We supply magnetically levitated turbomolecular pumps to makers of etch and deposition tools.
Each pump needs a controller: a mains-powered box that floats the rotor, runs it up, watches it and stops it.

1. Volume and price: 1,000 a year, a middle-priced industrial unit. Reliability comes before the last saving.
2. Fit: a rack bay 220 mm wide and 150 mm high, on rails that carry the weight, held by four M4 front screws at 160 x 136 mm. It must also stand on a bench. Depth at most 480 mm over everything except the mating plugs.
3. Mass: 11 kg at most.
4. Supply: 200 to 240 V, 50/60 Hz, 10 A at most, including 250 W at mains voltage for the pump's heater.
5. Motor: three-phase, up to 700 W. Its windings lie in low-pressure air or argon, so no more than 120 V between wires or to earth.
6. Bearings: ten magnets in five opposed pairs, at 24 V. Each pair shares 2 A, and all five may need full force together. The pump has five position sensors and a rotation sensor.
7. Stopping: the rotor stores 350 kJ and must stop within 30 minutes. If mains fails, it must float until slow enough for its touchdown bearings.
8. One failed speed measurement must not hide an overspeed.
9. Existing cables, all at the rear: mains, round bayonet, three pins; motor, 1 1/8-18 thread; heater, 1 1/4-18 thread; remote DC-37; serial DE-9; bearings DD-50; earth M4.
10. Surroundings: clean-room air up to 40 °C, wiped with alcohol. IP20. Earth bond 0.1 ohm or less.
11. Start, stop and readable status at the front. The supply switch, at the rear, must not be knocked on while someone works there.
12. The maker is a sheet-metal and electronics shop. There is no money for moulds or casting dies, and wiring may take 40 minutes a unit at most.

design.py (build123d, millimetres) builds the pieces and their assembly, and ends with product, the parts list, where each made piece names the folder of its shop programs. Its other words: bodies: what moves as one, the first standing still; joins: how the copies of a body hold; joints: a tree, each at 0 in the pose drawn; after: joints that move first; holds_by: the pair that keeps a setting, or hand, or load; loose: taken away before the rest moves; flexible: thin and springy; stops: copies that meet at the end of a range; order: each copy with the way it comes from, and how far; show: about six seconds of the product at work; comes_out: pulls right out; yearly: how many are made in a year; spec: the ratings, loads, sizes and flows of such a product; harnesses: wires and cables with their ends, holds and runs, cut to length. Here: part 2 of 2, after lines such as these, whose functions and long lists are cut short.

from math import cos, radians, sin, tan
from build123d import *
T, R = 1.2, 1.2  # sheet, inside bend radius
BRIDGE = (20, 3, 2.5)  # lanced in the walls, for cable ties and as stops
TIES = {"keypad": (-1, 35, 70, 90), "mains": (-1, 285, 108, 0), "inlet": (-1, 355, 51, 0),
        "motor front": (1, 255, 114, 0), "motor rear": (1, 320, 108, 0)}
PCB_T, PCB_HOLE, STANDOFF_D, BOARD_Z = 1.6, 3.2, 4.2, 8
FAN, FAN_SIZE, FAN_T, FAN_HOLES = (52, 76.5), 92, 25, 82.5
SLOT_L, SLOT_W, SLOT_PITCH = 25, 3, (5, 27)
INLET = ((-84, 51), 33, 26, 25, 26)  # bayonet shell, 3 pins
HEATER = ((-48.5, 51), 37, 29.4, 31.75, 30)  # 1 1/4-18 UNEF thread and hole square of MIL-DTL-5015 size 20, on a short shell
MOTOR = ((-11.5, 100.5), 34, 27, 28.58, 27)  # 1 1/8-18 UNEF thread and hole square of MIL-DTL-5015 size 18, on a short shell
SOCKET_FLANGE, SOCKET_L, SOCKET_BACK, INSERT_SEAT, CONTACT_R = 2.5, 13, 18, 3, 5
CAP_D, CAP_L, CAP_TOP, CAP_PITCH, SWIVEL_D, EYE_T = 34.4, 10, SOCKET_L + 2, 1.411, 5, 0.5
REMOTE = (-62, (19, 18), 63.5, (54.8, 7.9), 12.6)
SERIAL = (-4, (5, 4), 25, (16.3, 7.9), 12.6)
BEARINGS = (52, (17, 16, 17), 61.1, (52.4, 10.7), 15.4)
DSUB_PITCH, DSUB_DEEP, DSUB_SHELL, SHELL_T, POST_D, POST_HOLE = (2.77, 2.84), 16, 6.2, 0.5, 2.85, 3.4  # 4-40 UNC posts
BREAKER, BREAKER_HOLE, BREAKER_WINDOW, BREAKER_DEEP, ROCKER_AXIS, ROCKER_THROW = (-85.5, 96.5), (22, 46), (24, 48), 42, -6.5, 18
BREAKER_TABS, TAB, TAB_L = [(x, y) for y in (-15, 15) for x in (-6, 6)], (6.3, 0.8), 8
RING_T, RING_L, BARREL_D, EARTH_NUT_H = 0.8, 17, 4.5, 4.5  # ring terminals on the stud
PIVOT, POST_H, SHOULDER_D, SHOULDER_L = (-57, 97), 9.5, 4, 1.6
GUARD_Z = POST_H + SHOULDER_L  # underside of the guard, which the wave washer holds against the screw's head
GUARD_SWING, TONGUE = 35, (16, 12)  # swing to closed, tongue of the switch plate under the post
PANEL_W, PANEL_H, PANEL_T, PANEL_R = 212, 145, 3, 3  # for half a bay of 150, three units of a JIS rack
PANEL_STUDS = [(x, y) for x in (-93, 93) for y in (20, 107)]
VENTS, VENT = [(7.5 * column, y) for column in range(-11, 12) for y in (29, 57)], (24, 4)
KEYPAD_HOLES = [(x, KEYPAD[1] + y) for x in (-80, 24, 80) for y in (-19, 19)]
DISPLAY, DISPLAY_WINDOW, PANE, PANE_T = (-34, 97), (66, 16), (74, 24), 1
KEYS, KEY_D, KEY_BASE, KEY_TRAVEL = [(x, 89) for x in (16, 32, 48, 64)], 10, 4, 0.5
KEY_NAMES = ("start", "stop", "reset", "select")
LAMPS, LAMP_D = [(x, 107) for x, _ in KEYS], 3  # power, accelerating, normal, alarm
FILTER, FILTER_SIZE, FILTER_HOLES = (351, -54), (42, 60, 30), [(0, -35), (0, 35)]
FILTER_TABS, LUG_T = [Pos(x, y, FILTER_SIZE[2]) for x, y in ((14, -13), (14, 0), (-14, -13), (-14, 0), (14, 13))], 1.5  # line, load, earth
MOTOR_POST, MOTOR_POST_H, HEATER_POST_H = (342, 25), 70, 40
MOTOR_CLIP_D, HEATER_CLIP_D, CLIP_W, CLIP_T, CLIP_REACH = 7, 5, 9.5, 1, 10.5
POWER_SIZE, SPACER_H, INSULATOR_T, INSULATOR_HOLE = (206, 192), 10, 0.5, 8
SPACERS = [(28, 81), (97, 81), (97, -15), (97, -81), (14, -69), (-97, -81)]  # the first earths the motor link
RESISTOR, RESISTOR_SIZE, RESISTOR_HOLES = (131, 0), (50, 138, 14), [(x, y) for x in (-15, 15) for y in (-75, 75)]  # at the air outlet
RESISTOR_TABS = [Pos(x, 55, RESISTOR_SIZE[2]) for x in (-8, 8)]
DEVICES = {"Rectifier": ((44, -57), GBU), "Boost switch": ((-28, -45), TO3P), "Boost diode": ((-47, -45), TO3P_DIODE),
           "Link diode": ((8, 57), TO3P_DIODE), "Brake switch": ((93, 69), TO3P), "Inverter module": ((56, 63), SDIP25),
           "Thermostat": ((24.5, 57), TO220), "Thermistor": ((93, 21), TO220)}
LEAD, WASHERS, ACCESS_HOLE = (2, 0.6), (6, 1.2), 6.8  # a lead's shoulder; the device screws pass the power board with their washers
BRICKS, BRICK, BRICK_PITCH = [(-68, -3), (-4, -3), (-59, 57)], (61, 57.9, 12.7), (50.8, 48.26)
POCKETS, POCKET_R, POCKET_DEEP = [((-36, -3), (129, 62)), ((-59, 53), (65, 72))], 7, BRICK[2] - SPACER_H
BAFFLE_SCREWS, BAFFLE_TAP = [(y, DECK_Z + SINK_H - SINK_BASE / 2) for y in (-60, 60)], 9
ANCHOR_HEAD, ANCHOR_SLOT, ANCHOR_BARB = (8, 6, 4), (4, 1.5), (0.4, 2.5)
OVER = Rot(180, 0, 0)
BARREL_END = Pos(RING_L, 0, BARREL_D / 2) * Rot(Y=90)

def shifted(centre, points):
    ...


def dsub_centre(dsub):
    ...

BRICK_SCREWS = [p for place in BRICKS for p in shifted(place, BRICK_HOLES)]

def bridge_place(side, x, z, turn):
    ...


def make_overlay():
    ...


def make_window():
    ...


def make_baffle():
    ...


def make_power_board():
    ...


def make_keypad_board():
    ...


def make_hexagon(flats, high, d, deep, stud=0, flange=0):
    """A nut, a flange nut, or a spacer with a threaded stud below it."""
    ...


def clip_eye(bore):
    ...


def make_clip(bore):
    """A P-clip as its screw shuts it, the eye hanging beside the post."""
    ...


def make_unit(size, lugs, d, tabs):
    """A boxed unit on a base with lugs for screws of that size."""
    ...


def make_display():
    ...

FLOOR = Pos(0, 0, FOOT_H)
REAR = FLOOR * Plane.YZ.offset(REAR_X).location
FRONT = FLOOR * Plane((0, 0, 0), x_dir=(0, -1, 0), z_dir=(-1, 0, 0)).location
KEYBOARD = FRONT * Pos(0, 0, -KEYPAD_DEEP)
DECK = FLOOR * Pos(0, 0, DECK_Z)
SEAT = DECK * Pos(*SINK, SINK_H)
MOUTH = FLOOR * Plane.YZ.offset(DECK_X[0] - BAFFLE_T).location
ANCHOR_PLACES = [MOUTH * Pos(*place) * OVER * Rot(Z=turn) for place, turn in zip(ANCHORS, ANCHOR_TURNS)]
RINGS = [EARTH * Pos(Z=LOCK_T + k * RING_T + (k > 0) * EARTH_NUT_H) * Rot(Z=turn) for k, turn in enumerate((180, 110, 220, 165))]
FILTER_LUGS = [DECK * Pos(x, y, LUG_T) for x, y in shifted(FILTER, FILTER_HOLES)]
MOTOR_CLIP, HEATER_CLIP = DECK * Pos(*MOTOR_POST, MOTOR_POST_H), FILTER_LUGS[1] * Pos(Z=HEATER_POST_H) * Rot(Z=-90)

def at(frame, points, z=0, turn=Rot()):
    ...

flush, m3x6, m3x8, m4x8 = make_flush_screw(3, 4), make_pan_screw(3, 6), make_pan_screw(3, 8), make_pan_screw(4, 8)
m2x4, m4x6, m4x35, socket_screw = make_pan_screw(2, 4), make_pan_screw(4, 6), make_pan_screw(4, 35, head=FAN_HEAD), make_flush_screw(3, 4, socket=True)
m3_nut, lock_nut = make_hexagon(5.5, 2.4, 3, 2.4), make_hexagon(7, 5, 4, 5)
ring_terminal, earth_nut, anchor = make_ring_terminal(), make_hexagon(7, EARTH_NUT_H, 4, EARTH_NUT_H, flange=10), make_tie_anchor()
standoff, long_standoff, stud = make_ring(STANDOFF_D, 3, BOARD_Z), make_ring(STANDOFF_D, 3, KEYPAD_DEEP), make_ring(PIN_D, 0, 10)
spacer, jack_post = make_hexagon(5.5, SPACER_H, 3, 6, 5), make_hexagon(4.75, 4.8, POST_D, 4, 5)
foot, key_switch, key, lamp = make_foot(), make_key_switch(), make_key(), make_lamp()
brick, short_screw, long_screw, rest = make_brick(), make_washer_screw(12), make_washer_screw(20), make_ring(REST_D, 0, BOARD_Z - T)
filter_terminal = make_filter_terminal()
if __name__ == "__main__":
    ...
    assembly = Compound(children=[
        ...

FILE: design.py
        *[p * short_screw for place, (body, _, screws) in DEVICES.values() for p in at(SEAT, shifted(place, screws), body[2])],  # Device screw
        *[p * brick for p in at(SEAT, BRICKS[:2], -POCKET_DEEP)],  # Converter
        SEAT * Pos(*BRICKS[2], -POCKET_DEEP) * brick,  # Supply-1
        *[p * spacer for p in at(SEAT, SPACERS)],  # Spacer
        SEAT * Pos(0, 0, SPACER_H) * make_power_board(),  # Power board-1
        *[p * m3x6 for p in at(SEAT, SPACERS, SPACER_H + PCB_T)],  # Power board screw
        *[p * long_screw for p in at(SEAT, BRICK_SCREWS, SPACER_H + PCB_T)],  # Brick screw
        SEAT * Pos(*RESISTOR) * make_unit(RESISTOR_SIZE, RESISTOR_HOLES, 3, RESISTOR_TABS),  # Braking resistor-1
        *[p * short_screw for p in at(SEAT, shifted(RESISTOR, RESISTOR_HOLES), LUG_T)],  # Resistor screw
        DECK * Pos(*FILTER) * make_unit(FILTER_SIZE, FILTER_HOLES, 4, FILTER_TABS[4:]),  # Mains filter-1
        *[DECK * Pos(*FILTER) * p * filter_terminal for p in FILTER_TABS[:4]],  # Filter terminal
        FILTER_LUGS[0] * m4x6,  # Unit screw-1
        MOUTH * make_baffle(),  # Baffle-1
        *[p * m3x8 for p in at(MOUTH, BAFFLE_SCREWS, 0, OVER)],  # Baffle screw
        *[p * anchor for p in ANCHOR_PLACES],  # Tie anchor
        DECK * Pos(*MOTOR_POST) * make_hexagon(7, MOTOR_POST_H, 4, 10, 6),  # Motor post-1
        FILTER_LUGS[1] * make_hexagon(7, HEATER_POST_H, 4, 10, 6),  # Heater post-1
        MOTOR_CLIP * make_clip(MOTOR_CLIP_D),  # Motor clip-1
        HEATER_CLIP * make_clip(HEATER_CLIP_D),  # Heater clip-1
        *[p * Pos(Z=2 * CLIP_T) * m4x8 for p in (MOTOR_CLIP, HEATER_CLIP)],  # Clip screw

        *[p * stud for p in at(FRONT, PANEL_STUDS, PANEL_T, OVER)],  # Panel stud
        *[p * m3_nut for p in at(FRONT, PANEL_STUDS, -T, OVER)],  # Panel nut
        FRONT * Pos(0, 0, PANEL_T) * make_overlay(),  # Overlay-1
        FRONT * Pos(*DISPLAY, -PANE_T) * make_window(),  # Window-1
        *[p * long_standoff for p in at(FRONT, KEYPAD_HOLES, 0, OVER)],  # Keypad standoff
        KEYBOARD * Pos(0, 0, -PCB_T) * make_keypad_board(),  # Keypad board-1
        *[p * m3x6 for p in at(KEYBOARD, KEYPAD_HOLES, -PCB_T, OVER)],  # Keypad screw
        KEYBOARD * Pos(*DISPLAY) * make_display(),  # Display-1
        *[p * key_switch for p in at(KEYBOARD, KEYS)],  # Key switch
        *[p * key for p in at(KEYBOARD, KEYS, KEY_BASE + KEY_TRAVEL)],  # Key
        *[p * lamp for p in at(KEYBOARD, LAMPS[:3])],  # Green lamp
        KEYBOARD * Pos(*LAMPS[3]) * lamp,  # Red lamp-1
    ])


def copies(name, last, first=1):
    return [f"{name}-{k}" for k in range(first, last + 1)]


def made(name, material, finish):
    return {name: {"folder": name.lower().replace(" ", "_"), "material": material, "finish": finish}}


def thread(male, d, pitch, start, end, x=0):
    return {"male": male, "d": d, "pitch": pitch, "from": [x, 0, start], "to": [x, 0, end]}


def bought(name, finish, material, grams, *threads):
    return {"bought": name, "finish": finish, "material": material, "grams": grams, "threads": list(threads)}


def washer_screw(length):
    return bought(f"pan head screw M3x{length} with captive spring and plain washers", "zinc steel", "steel", 0.6 + length / 20, thread(True, 3, 0.5, 0, WASHERS[1] - length))


def dsub_unit(name, kind, dsub, grams):
    unit, nuts = f"D-sub socket {kind}, right angle, with board locks, 5 A", [thread(False, POST_D, 0.635, -SHELL_T, -6, side * dsub[2] / 2) for side in (-1, 1)]
    return {f"{name} socket": bought(unit, "black plastic", "PBT-GF30 V0", grams, *nuts), f"{name} shell": bought(unit, "nickel", "steel", grams / 3)}


def clip_on_post(name, bore, high):
    return {f"{name} clip": bought(f"nylon P-clip {bore}, for an M4 screw", "white plastic", "PA6 V0", 0.7),
            f"{name} post": bought(f"hexagon spacer M4 x {high}, male-female", "nickel", "steel", round(high / 3), thread(True, 4, 0.7, 0, -6), thread(False, 4, 0.7, high, high - 10))}


def point(frame, x, y, z=0):
    return [round(v, 2) for v in (frame * Pos(x, y, z)).position]


def heading(axis):
    return [round(v, 3) for v in axis.direction]


def ends(on, by, pins, places, **words):
    """Wire ends on the named pins of a bought unit; each wire leaves along the z of its place."""
    middle = Pos(sum((p.position for p in places), Vector()) / len(places))
    return {"on": on, "by": by, "at": point(middle, 0, 0), "out": heading(places[0].z_axis),
            "pins": {pin: point(p, 0, 0) for pin, p in zip(pins.split(), places)}, **words}


def cups(name, pins, places):
    """Soldered, and covered with shrink sleeve, before the receptacle goes into the panel."""
    return ends(f"{name} insert-1", "solder", pins, places, after=f"{name} insert-1")


def spades(on, pins, places):
    """Fully insulated receptacles; each tab is wide along the x of its place."""
    return ends(on, "spade 6.3", pins, places, row=heading(places[0].x_axis))


def plug(board, ref, **words):
    return {"board": f"{board} board-1", "ref": ref, **words}


def tie(on, place, high, bundle, **words):
    """A tie round a bundle of that diameter, which lies along x on a bridge or mount of that height."""
    return {"tie": on, "at": point(place, 0, 0, high + bundle / 2), "along": heading(place.x_axis), **words}


def wall_tie(name, bundle, **words):
    return tie("Chassis-1", FLOOR * bridge_place(*TIES[name]), BRIDGE[2], bundle, **words)


def clip_hold(name, place, bore, screw):
    eye = place * clip_eye(bore)
    return {"by": f"{name} clip-1", "at": point(eye, 0, 0), "along": heading(eye.z_axis), "after": f"Clip screw-{screw}"}


def twisted(*via):
    return {"via": list(via), "cover": "twisted"}


def sleeved(*via):
    """Glass-silicone sleeve, which keeps the wires off the cut edges of the bridges."""
    return {"via": list(via), "cover": "sleeve"}


def wires(start, end, size, amps, *cores):
    """One wire for each (net, pin, pin, colour)."""
    return [[net, f"{start}.{a}", f"{end}.{b}", f"{size} {colour}", amps] for net, a, b, colour in cores]


def earth_lead(k, name, end, after, *way):
    """From a unit to the k-th ring terminal on the earth stud."""
    barrel = RINGS[k - 1] * BARREL_END
    ring = {"on": "Earth stud-1", "drawn": f"Earth terminal-{k}", "by": "ring M4", "at": point(barrel, 0, 0), "out": heading(barrel.z_axis), "after": f"Earth terminal-{k}"}
    return {"name": f"{name} earth", "after": after, "ends": {"unit": end, "stud": ring}, "runs": [["unit", *way, "stud"]],
            "wires": wires("unit", "stud", POWER_WIRE, 0, ("PE", *end["pins"], 1, "green-yellow"))}


def put(way, *names, travel=30):
    return {"put": list(names), "from": way, "travel": travel}


ABOVE, BELOW, AHEAD, BEHIND, LEFT, RIGHT = [0, 0, 1], [0, 0, -1], [-1, 0, 0], [1, 0, 0], [0, 1, 0], [0, -1, 0]
inlet, heater, motor = ([REAR * Pos(*socket[0], z - SOCKET_BACK) * p * OVER for p in PolarLocations(CONTACT_R, count, rotate=False)]
                        for socket, count, z in ((INLET, 3, T), (HEATER, 4, T), (MOTOR, 4, 0)))
breaker = at(REAR, shifted(BREAKER, BREAKER_TABS), T - BREAKER_DEEP - TAB_L, OVER * Rot(Z=90))
line_filter, resistor = ([base * tab * Pos(Z=TAB_L) for tab in tabs] for base, tabs in ((DECK * Pos(*FILTER), FILTER_TABS), (SEAT * Pos(*RESISTOR), RESISTOR_TABS)))
fan_lead = [REAR * Pos(*FAN, -T) * Pos(-FAN_SIZE / 2, y, 2 - FAN_T) * Rot(Y=-90) for y in (-33.5, -32, -30.5)]
# PVC wire for 105 C; silicone on and beside the braking resistor, whose receptacles have sleeves for 180 C. No fuse lies ahead of the 24 V pairs: both are heavy
POWER_WIRE, HOT_WIRE, SUPPLY_WIRE, SIGNAL_WIRE = "AWG16 600 V", "AWG18 silicone 600 V", "AWG16", "AWG24"
MAINS_A, HEATER_A, MOTOR_A, BRAKE_A, BEARING_A, CONTROL_A, FAN_A, KEYPAD_A, SIGNAL_A = 10, 1.3, 9, 2.3, 10, 1.2, 0.35, 0.15, 0.02
ON_SINK = [*[f"{name}-1" for name in DEVICES], *copies("Converter", 2), "Supply-1"]
PLATED = "#b9b2a2 nickel"
FLUSH_SCREW = bought("flat head screw M3x4, undercut, cross recess", "nickel", "steel", 0.3, thread(True, 3, 0.5, -0.8, -4))
INLET_UNIT = "round mains inlet, bayonet, 3 pins, 250 V 15 A"
HEATER_UNIT = "round receptacle 1 1/4-18 UNEF, 4 sockets, 250 V 13 A"
MOTOR_UNIT = "round receptacle 1 1/8-18 UNEF, 4 sockets, 500 V 13 A"
CAP_UNIT = "screw cap 1 1/4-18 UNEF with bead chain"
BREAKER_UNIT = "rocker circuit breaker, 2 poles, 250 V 10 A, snap-in"
FILTER_UNIT = "mains filter 250 V 10 A"
FAN_UNIT = "fan 92 x 25, 24 V 8 W, 100 Pa, with tachometer lead"
KEY_UNIT = "sealed tactile key switch 12 x 12 with cap, 3.4 N, 24 V 50 mA"
product = {
    "name": "Turbomolecular pump controller",
    "yearly": 1000,
    "pieces": {
        **{k: v for name in ("Chassis", "Cover", "Front frame", "Rear panel", "Deck", "Switch plate", "Blanking plate")
           for k, v in made(name, "steel DC01", PLATED).items()},
        **made("Guard", "stainless steel 304", "#b9b2a2 stainless steel"),
        **made("Front panel", "aluminium 5052-H32", "anodised aluminium"),
        **made("Heat sink", "aluminium 6063-T6", "aluminium"),
        **made("Insulator", "PC V0", "black plastic"),
        **made("Baffle", "PC V0", "black plastic"),
        **made("Window", "PC", "clear"),
        **made("Overlay", "polyester film", "dark grey plastic"),
        **{k: v for name in ("Warning", "Weight", "Floor") for k, v in made(f"{name} label", "polyester film", "#b4b4b8 plastic").items()},
        **made("Shock label", "polyester film", "yellow plastic"),
        **made("Serial label", "polyester film", "white plastic"),
        **{k: v for name in ("Control", "Bearing", "Power", "Keypad") for k, v in made(f"{name} board", "FR4", "green plastic").items()},

        **dict.fromkeys(("Cover screw", "Floor screw", "Wall screw"), FLUSH_SCREW),
        "Cover front screw": {**FLUSH_SCREW, "bought": "flat head screw M3x4, undercut, hexagon socket"},
        "Earth stud": bought("flat head screw M4x16, undercut, cross recess", "nickel", "steel", 1.7, thread(True, 4, 0.7, -0.8, -16)),
        "Pivot screw": bought("shoulder screw M3, shoulder 4 x 1.6, thread lock", "nickel", "steel", 1, thread(True, 3, 0.5, -SHOULDER_L, -6)),
        **dict.fromkeys(("Board screw", "Power board screw", "Keypad screw", "Plate screw"), {"bought": "ISO7045 M3x6"}),
        **dict.fromkeys(("Foot screw", "Sink screw", "Unit screw"), {"bought": "ISO7045 M4x6"}),
        **dict.fromkeys(("Receptacle screw", "Baffle screw"), {"bought": "ISO7045 M3x8"}),
        **dict.fromkeys(("Device screw", "Resistor screw"), washer_screw(12)),
        "Brick screw": washer_screw(20),
        **dict.fromkeys(("Earth screw", "Clip screw"), {"bought": "ISO7045 M4x8"}),
        "Blank screw": {"bought": "ISO7045 M2x4"},
        "Fan screw": bought("pan head screw M4x35, JIS B 1111, cross recess", "zinc steel", "steel", 3.4, thread(True, 4, 0.7, 0, -35)),
        "Fan nut": {"bought": "ISO10511 M4"},
        "Earth nut": bought("serrated flange nut M4", "nickel", "steel", 1.2, thread(False, 4, 0.7, 0, EARTH_NUT_H)),
        "Earth terminal": bought("crimp ring terminal M4 for 1.5 mm2", "tin", "copper", 1),
        "Clinch nut": {"bought": "CLINCH M4"},
        "Panel nut": {"bought": "ISO4032 M3"},
        "Earth washer": bought("toothed lock washer M4, 10 outside", "nickel", "steel", 0.3),
        "Wave washer": {**bought("wave washer 4.3 x 8 x 0.2, one wave, 0.7 high when free, 15 N at 0.4", "stainless steel", "stainless spring steel 301", 0.06),
                        "flexible": True},
        "Standoff": {"bought": "STANDOFF M3x8"},
        "Keypad standoff": {"bought": "STANDOFF M3x14"},
        **dict.fromkeys(("Panel stud", "Stop pin"), {"bought": "STUD M3x10"}),
        "Spacer": bought("hexagon spacer M3 x 10, male-female", "nickel", "brass", 2, thread(True, 3, 0.5, 0, -5), thread(False, 3, 0.5, SPACER_H, SPACER_H - 6)),
        "Guard post": bought("hexagon spacer M3 x 9.5, 7 across, male-female, thread lock", "nickel", "steel", 2.7, thread(True, 3, 0.5, 0, -5), thread(False, 3, 0.5, POST_H, POST_H - 6)),
        "Jack post": bought("D-sub jack post 4-40 UNC", "nickel", "brass", 0.7, thread(True, POST_D, 0.635, 0, -5), thread(False, POST_D, 0.635, 4.8, 0.8)),
        "Board rest": bought("self-adhesive board rest 8 x 6.8", "white plastic", "PA6 V0", 0.4),
        "Tie anchor": bought("push-in cable tie anchor for a 4.8 hole in 1 mm sheet", "white plastic", "PA6 V0", 0.3),
        **clip_on_post("Motor", MOTOR_CLIP_D, MOTOR_POST_H), **clip_on_post("Heater", HEATER_CLIP_D, HEATER_POST_H),
        "Foot": bought("rubber foot 26 x 16 with steel washer", "black rubber", "rubber", 10),

        **dsub_unit("Remote", "DC-37", REMOTE, 12), **dsub_unit("Serial", "DE-9", SERIAL, 5), **dsub_unit("Bearing", "DD-50", BEARINGS, 15),
        "Dust cap": bought("dust cap for DE-9", "red plastic", "LDPE", 1),
        "Mains inlet": bought(INLET_UNIT, "chrome", "zinc", 35),
        "Heater receptacle": bought(HEATER_UNIT, "aluminium", "aluminium", 35, thread(True, HEATER[3], CAP_PITCH, SOCKET_L, CAP_TOP - CAP_L)),
        "Heater cap": bought(CAP_UNIT, "aluminium", "aluminium", 12, thread(False, HEATER[3], CAP_PITCH, CAP_TOP - CAP_L, SOCKET_L)),
        "Cap chain": bought(CAP_UNIT, "nickel", "brass", 2),
        "Motor receptacle": bought(MOTOR_UNIT, "chrome", "aluminium", 28),
        **{f"{name} insert": bought(unit, "#232a8c plastic", "PBT-GF30 V0", 10) for name, unit in (("Inlet", INLET_UNIT), ("Heater", HEATER_UNIT), ("Motor", MOTOR_UNIT))},
        "Breaker": bought(BREAKER_UNIT, "black plastic", "PA6 V0", 60),
        "Breaker rocker": bought(BREAKER_UNIT, "black plastic", "PA6 V0", 5),
        "Fan": bought(FAN_UNIT, "black plastic", "PBT-GF30 V0", 70),
        "Fan rotor": bought(FAN_UNIT, "black plastic", "PBT-GF30 V0", 35),
        "Mains filter": bought(FILTER_UNIT, "tin", "steel", 180),
        "Filter terminal": bought(FILTER_UNIT, "black plastic", "PBT-GF30 V0", 0.3),
        "Fan guard": bought("wire finger guard for a 92 fan", "nickel", "steel", 20),
        "Converter": bought("isolated DC/DC half brick, 200 to 425 V in, 48 V 600 W out, stackable", "black plastic", "aluminium", 100),
        "Supply": bought("isolated DC/DC half brick, 43 to 160 V in, 24 V 300 W out", "black plastic", "aluminium", 100),
        "Braking resistor": bought("flat aluminium-clad braking resistor 47 ohm, 300 W on a heat sink, with thermal fuse", "aluminium", "aluminium", 230),
        "Rectifier": bought("bridge rectifier GBU8K, 800 V 8 A", "black plastic", "epoxy", 4),
        "Boost switch": bought("MOSFET 650 V 30 A, TO-3PF insulated", "black plastic", "epoxy", 6),
        "Boost diode": bought("fast diode 600 V 15 A, TO-3PF insulated", "black plastic", "epoxy", 6),
        "Link diode": bought("Schottky diode 200 V 30 A, TO-3PF insulated", "black plastic", "epoxy", 6),
        "Brake switch": bought("MOSFET 650 V 30 A, TO-3PF insulated", "black plastic", "epoxy", 6),
        "Inverter module": bought("IGBT inverter module STGIPS20K60, 600 V 18 A", "black plastic", "epoxy", 14),
        "Thermistor": bought("NTC thermistor 10 kohm, TO-220 insulated", "black plastic", "epoxy", 2),
        "Thermostat": bought("bimetal thermostat, opens at 100 C, 48 V 0.5 A, TO-220 insulated", "black plastic", "epoxy", 2),
        "Display": bought("LCD module 16 x 2 with backlight, 3.3 V", "#4a5a3c plastic", "glass", 32),
        "Key switch": bought(KEY_UNIT, "black plastic", "PA6", 1.5),
        "Key": bought(KEY_UNIT, "light grey plastic", "ABS", 1),
        "Green lamp": bought("LED 3 green on a spacer, 2 V 10 mA", "green plastic", "epoxy", 0.4),
        "Red lamp": bought("LED 3 red on a spacer, 2 V 10 mA", "red plastic", "epoxy", 0.4),
    },
    "bodies": {"case": ["Chassis-1"], "guard": ["Guard-1"], "rocker": ["Breaker rocker-1"], "rotor": ["Fan rotor-1"], "cap": ["Dust cap-1"],
               "heater cap": ["Heater cap-1"], **{name: [copy] for name, copy in zip(KEY_NAMES, copies("Key", 4))}},
    "joins": [
        *[[c, "Chassis-1", "press"] for c in copies("Standoff", 10)],
        *[[c, "Front frame-1", "press"] for c in copies("Keypad standoff", 6)],
        *[[c, "Front panel-1", "press"] for c in copies("Panel stud", 4)],
        ["Clinch nut-1", "Rear panel-1", "press"], ["Stop pin-1", "Switch plate-1", "press"],  # all clinched: the sheet flows into a groove
        ["Breaker-1", "Switch plate-1", "snap"], *[[c, "Chassis-1", "glue"] for c in copies("Board rest", 2)],
        *[[c, "Baffle-1", "snap"] for c in copies("Tie anchor", 4)],
        ["Warning label-1", "Cover-1", "glue"], ["Weight label-1", "Cover-1", "glue"], ["Floor label-1", "Chassis-1", "glue"],
        ["Shock label-1", "Rear panel-1", "glue"], ["Serial label-1", "Rear panel-1", "glue"],
        ["Overlay-1", "Front panel-1", "glue"], ["Window-1", "Front panel-1", "glue"], ["Insulator-1", "Heat sink-1", "glue"],
        ["Remote socket-1", "Control board-1", "solder"], ["Serial socket-1", "Control board-1", "solder"], ["Bearing socket-1", "Bearing board-1", "solder"],
        *[[c, "Power board-1", "solder"] for c in ON_SINK],
        *[[c, "Keypad board-1", "solder"] for c in ["Display-1", "Red lamp-1", *copies("Green lamp", 3), *copies("Key switch", 4)]],
    ],
    "joints": [
        {"name": "guard", "type": "hinge", "on": "case", "moves": "guard", "at": point(REAR, *PIVOT, GUARD_Z), "axis": AHEAD,
         "range": [0, GUARD_SWING], "holds_by": ["Wave washer-1", "Guard-1"]},
        {"name": "power", "type": "hinge", "on": "case", "moves": "rocker", "at": point(REAR, *BREAKER, T + ROCKER_AXIS), "axis": RIGHT,
         "range": [0, ROCKER_THROW], "holds_by": ["Breaker-1", "Breaker rocker-1"]},  # the closed guard blocks it at OFF
        {"name": "fan", "type": "hinge", "on": "case", "moves": "rotor", "at": point(REAR, *FAN, -FAN_T / 2), "axis": BEHIND},
        {"name": "cap", "type": "slide", "on": "case", "moves": "cap", "at": point(REAR, *dsub_centre(SERIAL)), "axis": BEHIND, "range": [0, 15], "loose": True},
        {"name": "heater cap", "type": "screw", "on": "case", "moves": "heater cap", "at": point(REAR, *HEATER[0], T + SOCKET_L), "axis": BEHIND,
         "pitch": CAP_PITCH, "range": [0, 6 * 360], "comes_out": True},
        *[{"name": name, "type": "slide", "on": "case", "moves": name, "at": point(KEYBOARD, *place, KEY_BASE), "axis": BEHIND, "range": [0, KEY_TRAVEL]}
          for name, place in zip(KEY_NAMES, KEYS)],
    ],
    "stops": [{"joint": "guard", "at": angle, "between": ["Guard-1", "Stop pin-1"]} for angle in (0, GUARD_SWING)],
    # Mains runs along the right wall, the motor's wires along the left, and low voltage ahead of the baffle
    "harnesses": [
        {"name": "Inlet", "after": "Breaker-1",
         "ends": {"inlet": cups("Inlet", "L N", inlet[1:]), "breaker": spades("Breaker-1", "1 3", breaker[:2])},
         "holds": {"wall": wall_tie("inlet", 7, after="@rear")},
         "runs": [sleeved("inlet", 38, "wall", 66, [329, -93, 82], "breaker")],
         "wires": wires("inlet", "breaker", POWER_WIRE, MAINS_A, ("L_IN", "L", 1, "brown"), ("N_IN", "N", 3, "blue"))},
        earth_lead(1, "Inlet", cups("Inlet", "E", inlet[:1]), "Earth nut-1", 80, [378, -70, 70], [388, -62, 86]),  # slack, so that it parts last
        earth_lead(2, "Heater", cups("Heater", "D", heater[:1]), "Earth nut-2", 56, [379, -37, 62], [389, -29, 55]),
        earth_lead(3, "Motor", cups("Motor", "D", motor[3:]), "Earth nut-2", 65, [377, -24, 114], [387, -41, 113]),
        earth_lead(4, "Filter", spades("Mains filter-1", "E", line_filter[4:]), "Wall screw-6", 66, [372, -46, 110], [387, -52, 98]),
        {"name": "Fan", "after": "Board screw-10",
         "ends": {"fan": ends("Fan-1", "lead", "1 2 3", fan_lead), "control": plug("Control", "J8")},
         "runs": [sleeved("fan", 52, [383, -13, 56], "control")],
         "wires": wires("fan", "control", SIGNAL_WIRE, FAN_A, ("+24V", 1, 1, "red"), ("GND", 2, 2, "black"))
         + wires("fan", "control", SIGNAL_WIRE, SIGNAL_A, ("TACHO", 3, 3, "yellow"))},
        {"name": "Brake", "after": "Device screw-9",
         "ends": {"power": plug("Power", "J4", keyed="coded at pole 1; its lead is too short for the mains header"), "resistor": spades("Braking resistor-1", "1 2", resistor)},
         "runs": [twisted("power", 78, [252, 68, 129], "resistor")],
         "wires": wires("power", "resistor", HOT_WIRE, BRAKE_A, ("LINK", 1, 1, "white"), ("BRAKE_LOAD", 2, 2, "white"))},
        {"name": "Breaker", "after": "Wall screw-6",
         "ends": {"breaker": spades("Breaker-1", "2 4", breaker[2:]), "filter": spades("Filter terminal-1", "L N", line_filter[:2])},
         "runs": [twisted("breaker", 82, [335, -76, 129], [354, -61, 126], "filter")],
         "wires": wires("breaker", "filter", POWER_WIRE, MAINS_A, ("L_SWITCHED", 2, "L", "brown"), ("N_SWITCHED", 4, "N", "blue"))},
        {"name": "Mains and heater", "after": "Wall screw-6",
         "ends": {"mains": plug("Power", "J1", keyed="coded at pole 1"), "relay": plug("Power", "J2", keyed="coded at pole 2", fitted_in_place=True),
                  "filter": spades("Filter terminal-3", "L' N'", line_filter[2:4]), "heater": cups("Heater", "A B", heater[1:3])},
         "holds": {"wall": wall_tie("mains", 8.5), "clip": clip_hold("Heater", HEATER_CLIP, HEATER_CLIP_D, 2)},
         "runs": [sleeved("mains", 75, [256, -82, 130], "wall", 84, [313, -88, 120], [323, -66, 118], "filter"),
                  sleeved("relay", 92, [266, -56, 130], "wall", 122, [314, -88, 112], [323, -62, 106], [327, -36, 95], "clip", 56, [375, -33, 85], [379, -46, 75], "heater")],
         "wires": wires("filter", "mains", POWER_WIRE, MAINS_A, ("L", "L'", 1, "brown"), ("N", "N'", 2, "blue"))
         + wires("relay", "heater", HOT_WIRE, HEATER_A, ("N", 1, "A", "blue"), ("HEAT_OUT", 2, "B", "brown"))},
        {"name": "Motor", "after": "Wall screw-6",
         "ends": {"power": plug("Power", "J5", keyed="coded at pole 3", fitted_in_place=True), "motor": cups("Motor", "A B C", motor[:3])},
         "holds": {"front": wall_tie("motor front", 7), "rear": wall_tie("motor rear", 7), "clip": clip_hold("Motor", MOTOR_CLIP, MOTOR_CLIP_D, 1)},
         "runs": [sleeved("power", 56, "front", 66, "rear", 92, "clip", 62, "motor")],
         "wires": wires("power", "motor", POWER_WIRE, MOTOR_A, ("U", 1, "A", "red"), ("V", 2, "B", "white"), ("W", 3, "C", "black"))},
        {"name": "Bearing link", "after": "Wall screw-6",
         "ends": {"control": plug("Control", "J4"), "bearing": plug("Bearing", "J3")},
         "runs": [["control", 60, [38, 14.5, 57], "bearing"]],
         "wires": wires("control", "bearing", SIGNAL_WIRE, SIGNAL_A, ("GND", 1, 1, "black"), ("LINK_TX", 2, 2, "yellow"), ("LINK_RX", 3, 3, "white"),
                        ("FLOATING", 4, 4, "violet"), ("TURNS", 5, 5, "grey"))},
        {"name": "Low voltage", "after": "Baffle screw-2",
         "ends": {"supply": plug("Power", "J3"), "drive": plug("Power", "J7"), "bearing": plug("Bearing", "J1"), "control": plug("Control", "J1"), "link": plug("Control", "J5")},
         "holds": {f"a{k}": tie(f"Tie anchor-{k}", p, ANCHOR_HEAD[2], d) for k, p, d in zip((1, 2, 3, 4), ANCHOR_PLACES, (6.5, 6.5, 6, 6))},
         "runs": [twisted("supply", 62, [49, 88, 120], [39, 87, 108], "a4", 54, [35, 82, 66], "bearing"), twisted("supply", 84, [49, 80, 120], [38, 74, 100], "a1"),
                  ["drive", 75, [49, 67, 119], [40, 63, 102], "a1", 46, "a2", 72, [38, -20, 66], "link"], twisted("a2", 46, "a3", 68, [34, -66, 72], "control")],
         "wires": wires("supply", "control", SUPPLY_WIRE, CONTROL_A, ("LOW_MINUS>GND", 1, 2, "black"), ("LOW_PLUS>VIN", 2, 1, "red"))
         + wires("supply", "bearing", SUPPLY_WIRE, BEARING_A, ("LOW_MINUS>GND", 3, 2, "black"), ("LOW_PLUS>VIN", 4, 1, "red"))
         + wires("link", "drive", SIGNAL_WIRE, SIGNAL_A, ("+3V3>SAFE_3V3", 1, 1, "orange"), ("GND>SAFE_GND", 2, 2, "black"), ("TX_LED", 3, 3, "yellow"),
                 ("ENABLE_LED", 4, 4, "violet"), ("DRIVE_RX", 5, 5, "white"), ("GND>SAFE_GND", 6, 6, "black"))},
        {"name": "Keypad", "after": "Baffle screw-2",  # the loop above its tie lets the front stand off while it is plugged in
         "ends": {"control": plug("Control", "J3"), "keypad": plug("Keypad", "J1")},
         "holds": {"wall": wall_tie("keypad", 5)},
         "runs": [{"via": ["control", 115, [24, -40, 60], [22, -78, 62], "wall", 90, [31, -94, 127], [42, -76, 126], "keypad"], "cover": "spiral"}],
         "wires": wires("control", "keypad", SIGNAL_WIRE, KEYPAD_A, ("+3V3", 1, 1, "orange"), ("GND", 2, 2, "black"))
         + wires("control", "keypad", SIGNAL_WIRE, SIGNAL_A, ("SDA", 3, 3, "white"), ("SCL", 4, 4, "yellow"))},
    ],

    "spec": {
        "volts": 230, "watts": 1200, "ip": 20, "grams": 9600, "range_c": [0, 40], "hot": {"Braking resistor-1": 130},
        "flows": [{"of": "air", "in": point(FRONT, *VENTS[len(VENTS) // 2], PANEL_T / 2), "out": point(REAR, FAN[0], FAN[1] + SLOT_PITCH[1], -T / 2)}],
        "mates": [["Mains inlet-1", "round bayonet 3 pins", point(REAR, *INLET[0], T + SOCKET_L), BEHIND],
                  ["Motor receptacle-1", "round 4 sockets, 1 1/8-18 UNEF", point(REAR, *MOTOR[0], SOCKET_L), BEHIND],
                  ["Heater receptacle-1", "round 4 sockets, 1 1/4-18 UNEF", point(REAR, *HEATER[0], T + SOCKET_L), BEHIND],
                  ["Remote socket-1", "D-sub DC-37"], ["Serial socket-1", "D-sub DE-9"], ["Bearing socket-1", "D-sub DD-50"],
                  ["Clinch nut-1", "M4"],  # the fitter's earth lead
                  ["Front panel-1", "half-rack holes 160 x 136"]],  # they only retain it; rails in the rack carry its weight
    },
    "order": [
        put(ABOVE, "Chassis-1"), put(BELOW, *copies("Standoff", 10)), put(ABOVE, *copies("Board rest", 2)),
        put(BELOW, *copies("Foot", 4)), put(BELOW, *copies("Foot screw", 4)),
        {"group": "control", "steps": [put(ABOVE, "Control board-1"), put(ABOVE, "Remote socket-1", "Remote shell-1"), put(ABOVE, "Serial socket-1", "Serial shell-1")]},
        {"group": "bearing", "steps": [put(ABOVE, "Bearing board-1"), put(ABOVE, "Bearing socket-1", "Bearing shell-1")]},
        put(ABOVE, "@control", travel=130), {"put": ["@bearing"], "path": [[0, 0, 20], [0, -20, 0], [0, 0, 110]]},
        {"group": "plate", "steps": [put(BEHIND, "Switch plate-1"), put(AHEAD, "Stop pin-1")]},
        {"group": "rear", "steps": [
            put(BEHIND, "Rear panel-1"), put(AHEAD, "Clinch nut-1"), put(BEHIND, "Earth stud-1", "Earth screw-1"),
            put(BEHIND, "@plate"), put(BEHIND, "Blanking plate-1"), put(BEHIND, *copies("Plate screw", 2), *copies("Blank screw", 2)),
            put(BEHIND, "Mains inlet-1", "Inlet insert-1"), put(BEHIND, "Heater receptacle-1", "Heater insert-1"),
            put(BEHIND, "Motor receptacle-1", "Motor insert-1"), put(BEHIND, *copies("Receptacle screw", 11)),
            # The receptacles come with their wires on; the filter's earth lead hangs from the stud until the deck is in
            put(AHEAD, "Earth washer-1"), put(AHEAD, "Earth terminal-1"), put(AHEAD, "Earth nut-1"),
            *[put(AHEAD, c) for c in copies("Earth terminal", 4, 2)], put(AHEAD, "Earth nut-2"),
            put(BEHIND, "Heater cap-1", "Cap chain-1"), put(BEHIND, "Receptacle screw-12"), put(BEHIND, "Breaker-1", "Breaker rocker-1", travel=70),
            put(BEHIND, "Guard post-1"), put(BEHIND, "Wave washer-1"), put(BEHIND, "Guard-1"), put(BEHIND, "Pivot screw-1"),
            put(AHEAD, "Fan-1", "Fan rotor-1"), put(AHEAD, "Fan guard-1"), put(BEHIND, *copies("Fan screw", 4), travel=45), put(AHEAD, *copies("Fan nut", 4))]},
        put(BEHIND, "@rear", travel=70), put(BELOW, *copies("Floor screw", 5, 3)), put(BEHIND, *copies("Jack post", 6)), put(BEHIND, "Dust cap-1"),
        put(ABOVE, *copies("Board screw", 10)),  # the boards are tightened where their sockets have drawn them
        # The devices hang loose in the power board and go down with it on thermal grease; they are screwed, and soldered last
        {"group": "stage", "steps": [put(ABOVE, "Power board-1"), put(BELOW, *ON_SINK)]},
        {"group": "power", "steps": [
            put(ABOVE, "Deck-1"), put(ABOVE, "Heat sink-1"), put(ABOVE, "Mains filter-1", *copies("Filter terminal", 4)),
            put(ABOVE, *copies("Sink screw", 4), "Unit screw-1", "Motor post-1", "Heater post-1", travel=50),
            put(ABOVE, "Insulator-1", "Braking resistor-1"), put(ABOVE, *copies("Spacer", 6), *copies("Resistor screw", 4)), put(ABOVE, "@stage"),
            put(ABOVE, *copies("Power board screw", 6), *copies("Brick screw", 12), *copies("Device screw", 9), travel=60)]},
        put(AHEAD, "@power", travel=380), put(RIGHT, *copies("Wall screw", 3)), put(LEFT, *copies("Wall screw", 6, 4)),
        # The power wires are plugged in and tied from above; each clip is opened round its wires and shut by its screw
        put(ABOVE, "Motor clip-1"), put(ABOVE, "Clip screw-1"), put(ABOVE, "Heater clip-1", travel=60), put(ABOVE, "Clip screw-2", travel=60),
        {"group": "baffle", "steps": [put(AHEAD, "Baffle-1"), put(AHEAD, *copies("Tie anchor", 4))]},
        put(ABOVE, "@baffle", travel=120), put(AHEAD, *copies("Baffle screw", 2)),
        {"group": "panel", "steps": [put(AHEAD, "Front panel-1"), put(AHEAD, *copies("Panel stud", 4)), put(AHEAD, "Overlay-1"), put(BEHIND, "Window-1")]},
        {"group": "keypad", "steps": [put(AHEAD, "Keypad board-1"), put(AHEAD, "Display-1", "Red lamp-1", *copies("Green lamp", 3)),
                                      *[put(AHEAD, f"Key switch-{k}", f"Key-{k}") for k in range(1, 5)]]},
        {"group": "front", "steps": [
            put(AHEAD, "Front frame-1"), put(AHEAD, *copies("Keypad standoff", 6)), put(AHEAD, "@panel"), put(BEHIND, *copies("Panel nut", 4)),
            put(BEHIND, "@keypad"), put(BEHIND, *copies("Keypad screw", 6))]},
        # The keypad's lead is plugged in before the front goes home
        put(AHEAD, "@front"), put(BELOW, *copies("Floor screw", 2)),
        put(ABOVE, "Cover-1", travel=135), put(ABOVE, *copies("Cover screw", 3), *copies("Cover front screw", 2)),
        put(ABOVE, "Warning label-1", "Weight label-1"), put(BELOW, "Floor label-1"), put(BEHIND, "Shock label-1", "Serial label-1"),
    ],
    "show": [{"move": {"guard": GUARD_SWING}, "seconds": 0.8}, {"move": {"guard": 0}, "seconds": 0.8}, {"move": {"power": ROCKER_THROW}, "seconds": 0.5},
             {"light": True, "seconds": 0.5}, {"move": {"start": KEY_TRAVEL}, "seconds": 0.3}, {"move": {"start": 0}, "seconds": 0.3},
             {"move": {"fan": 2160}, "seconds": 3, "steady": True}],
}
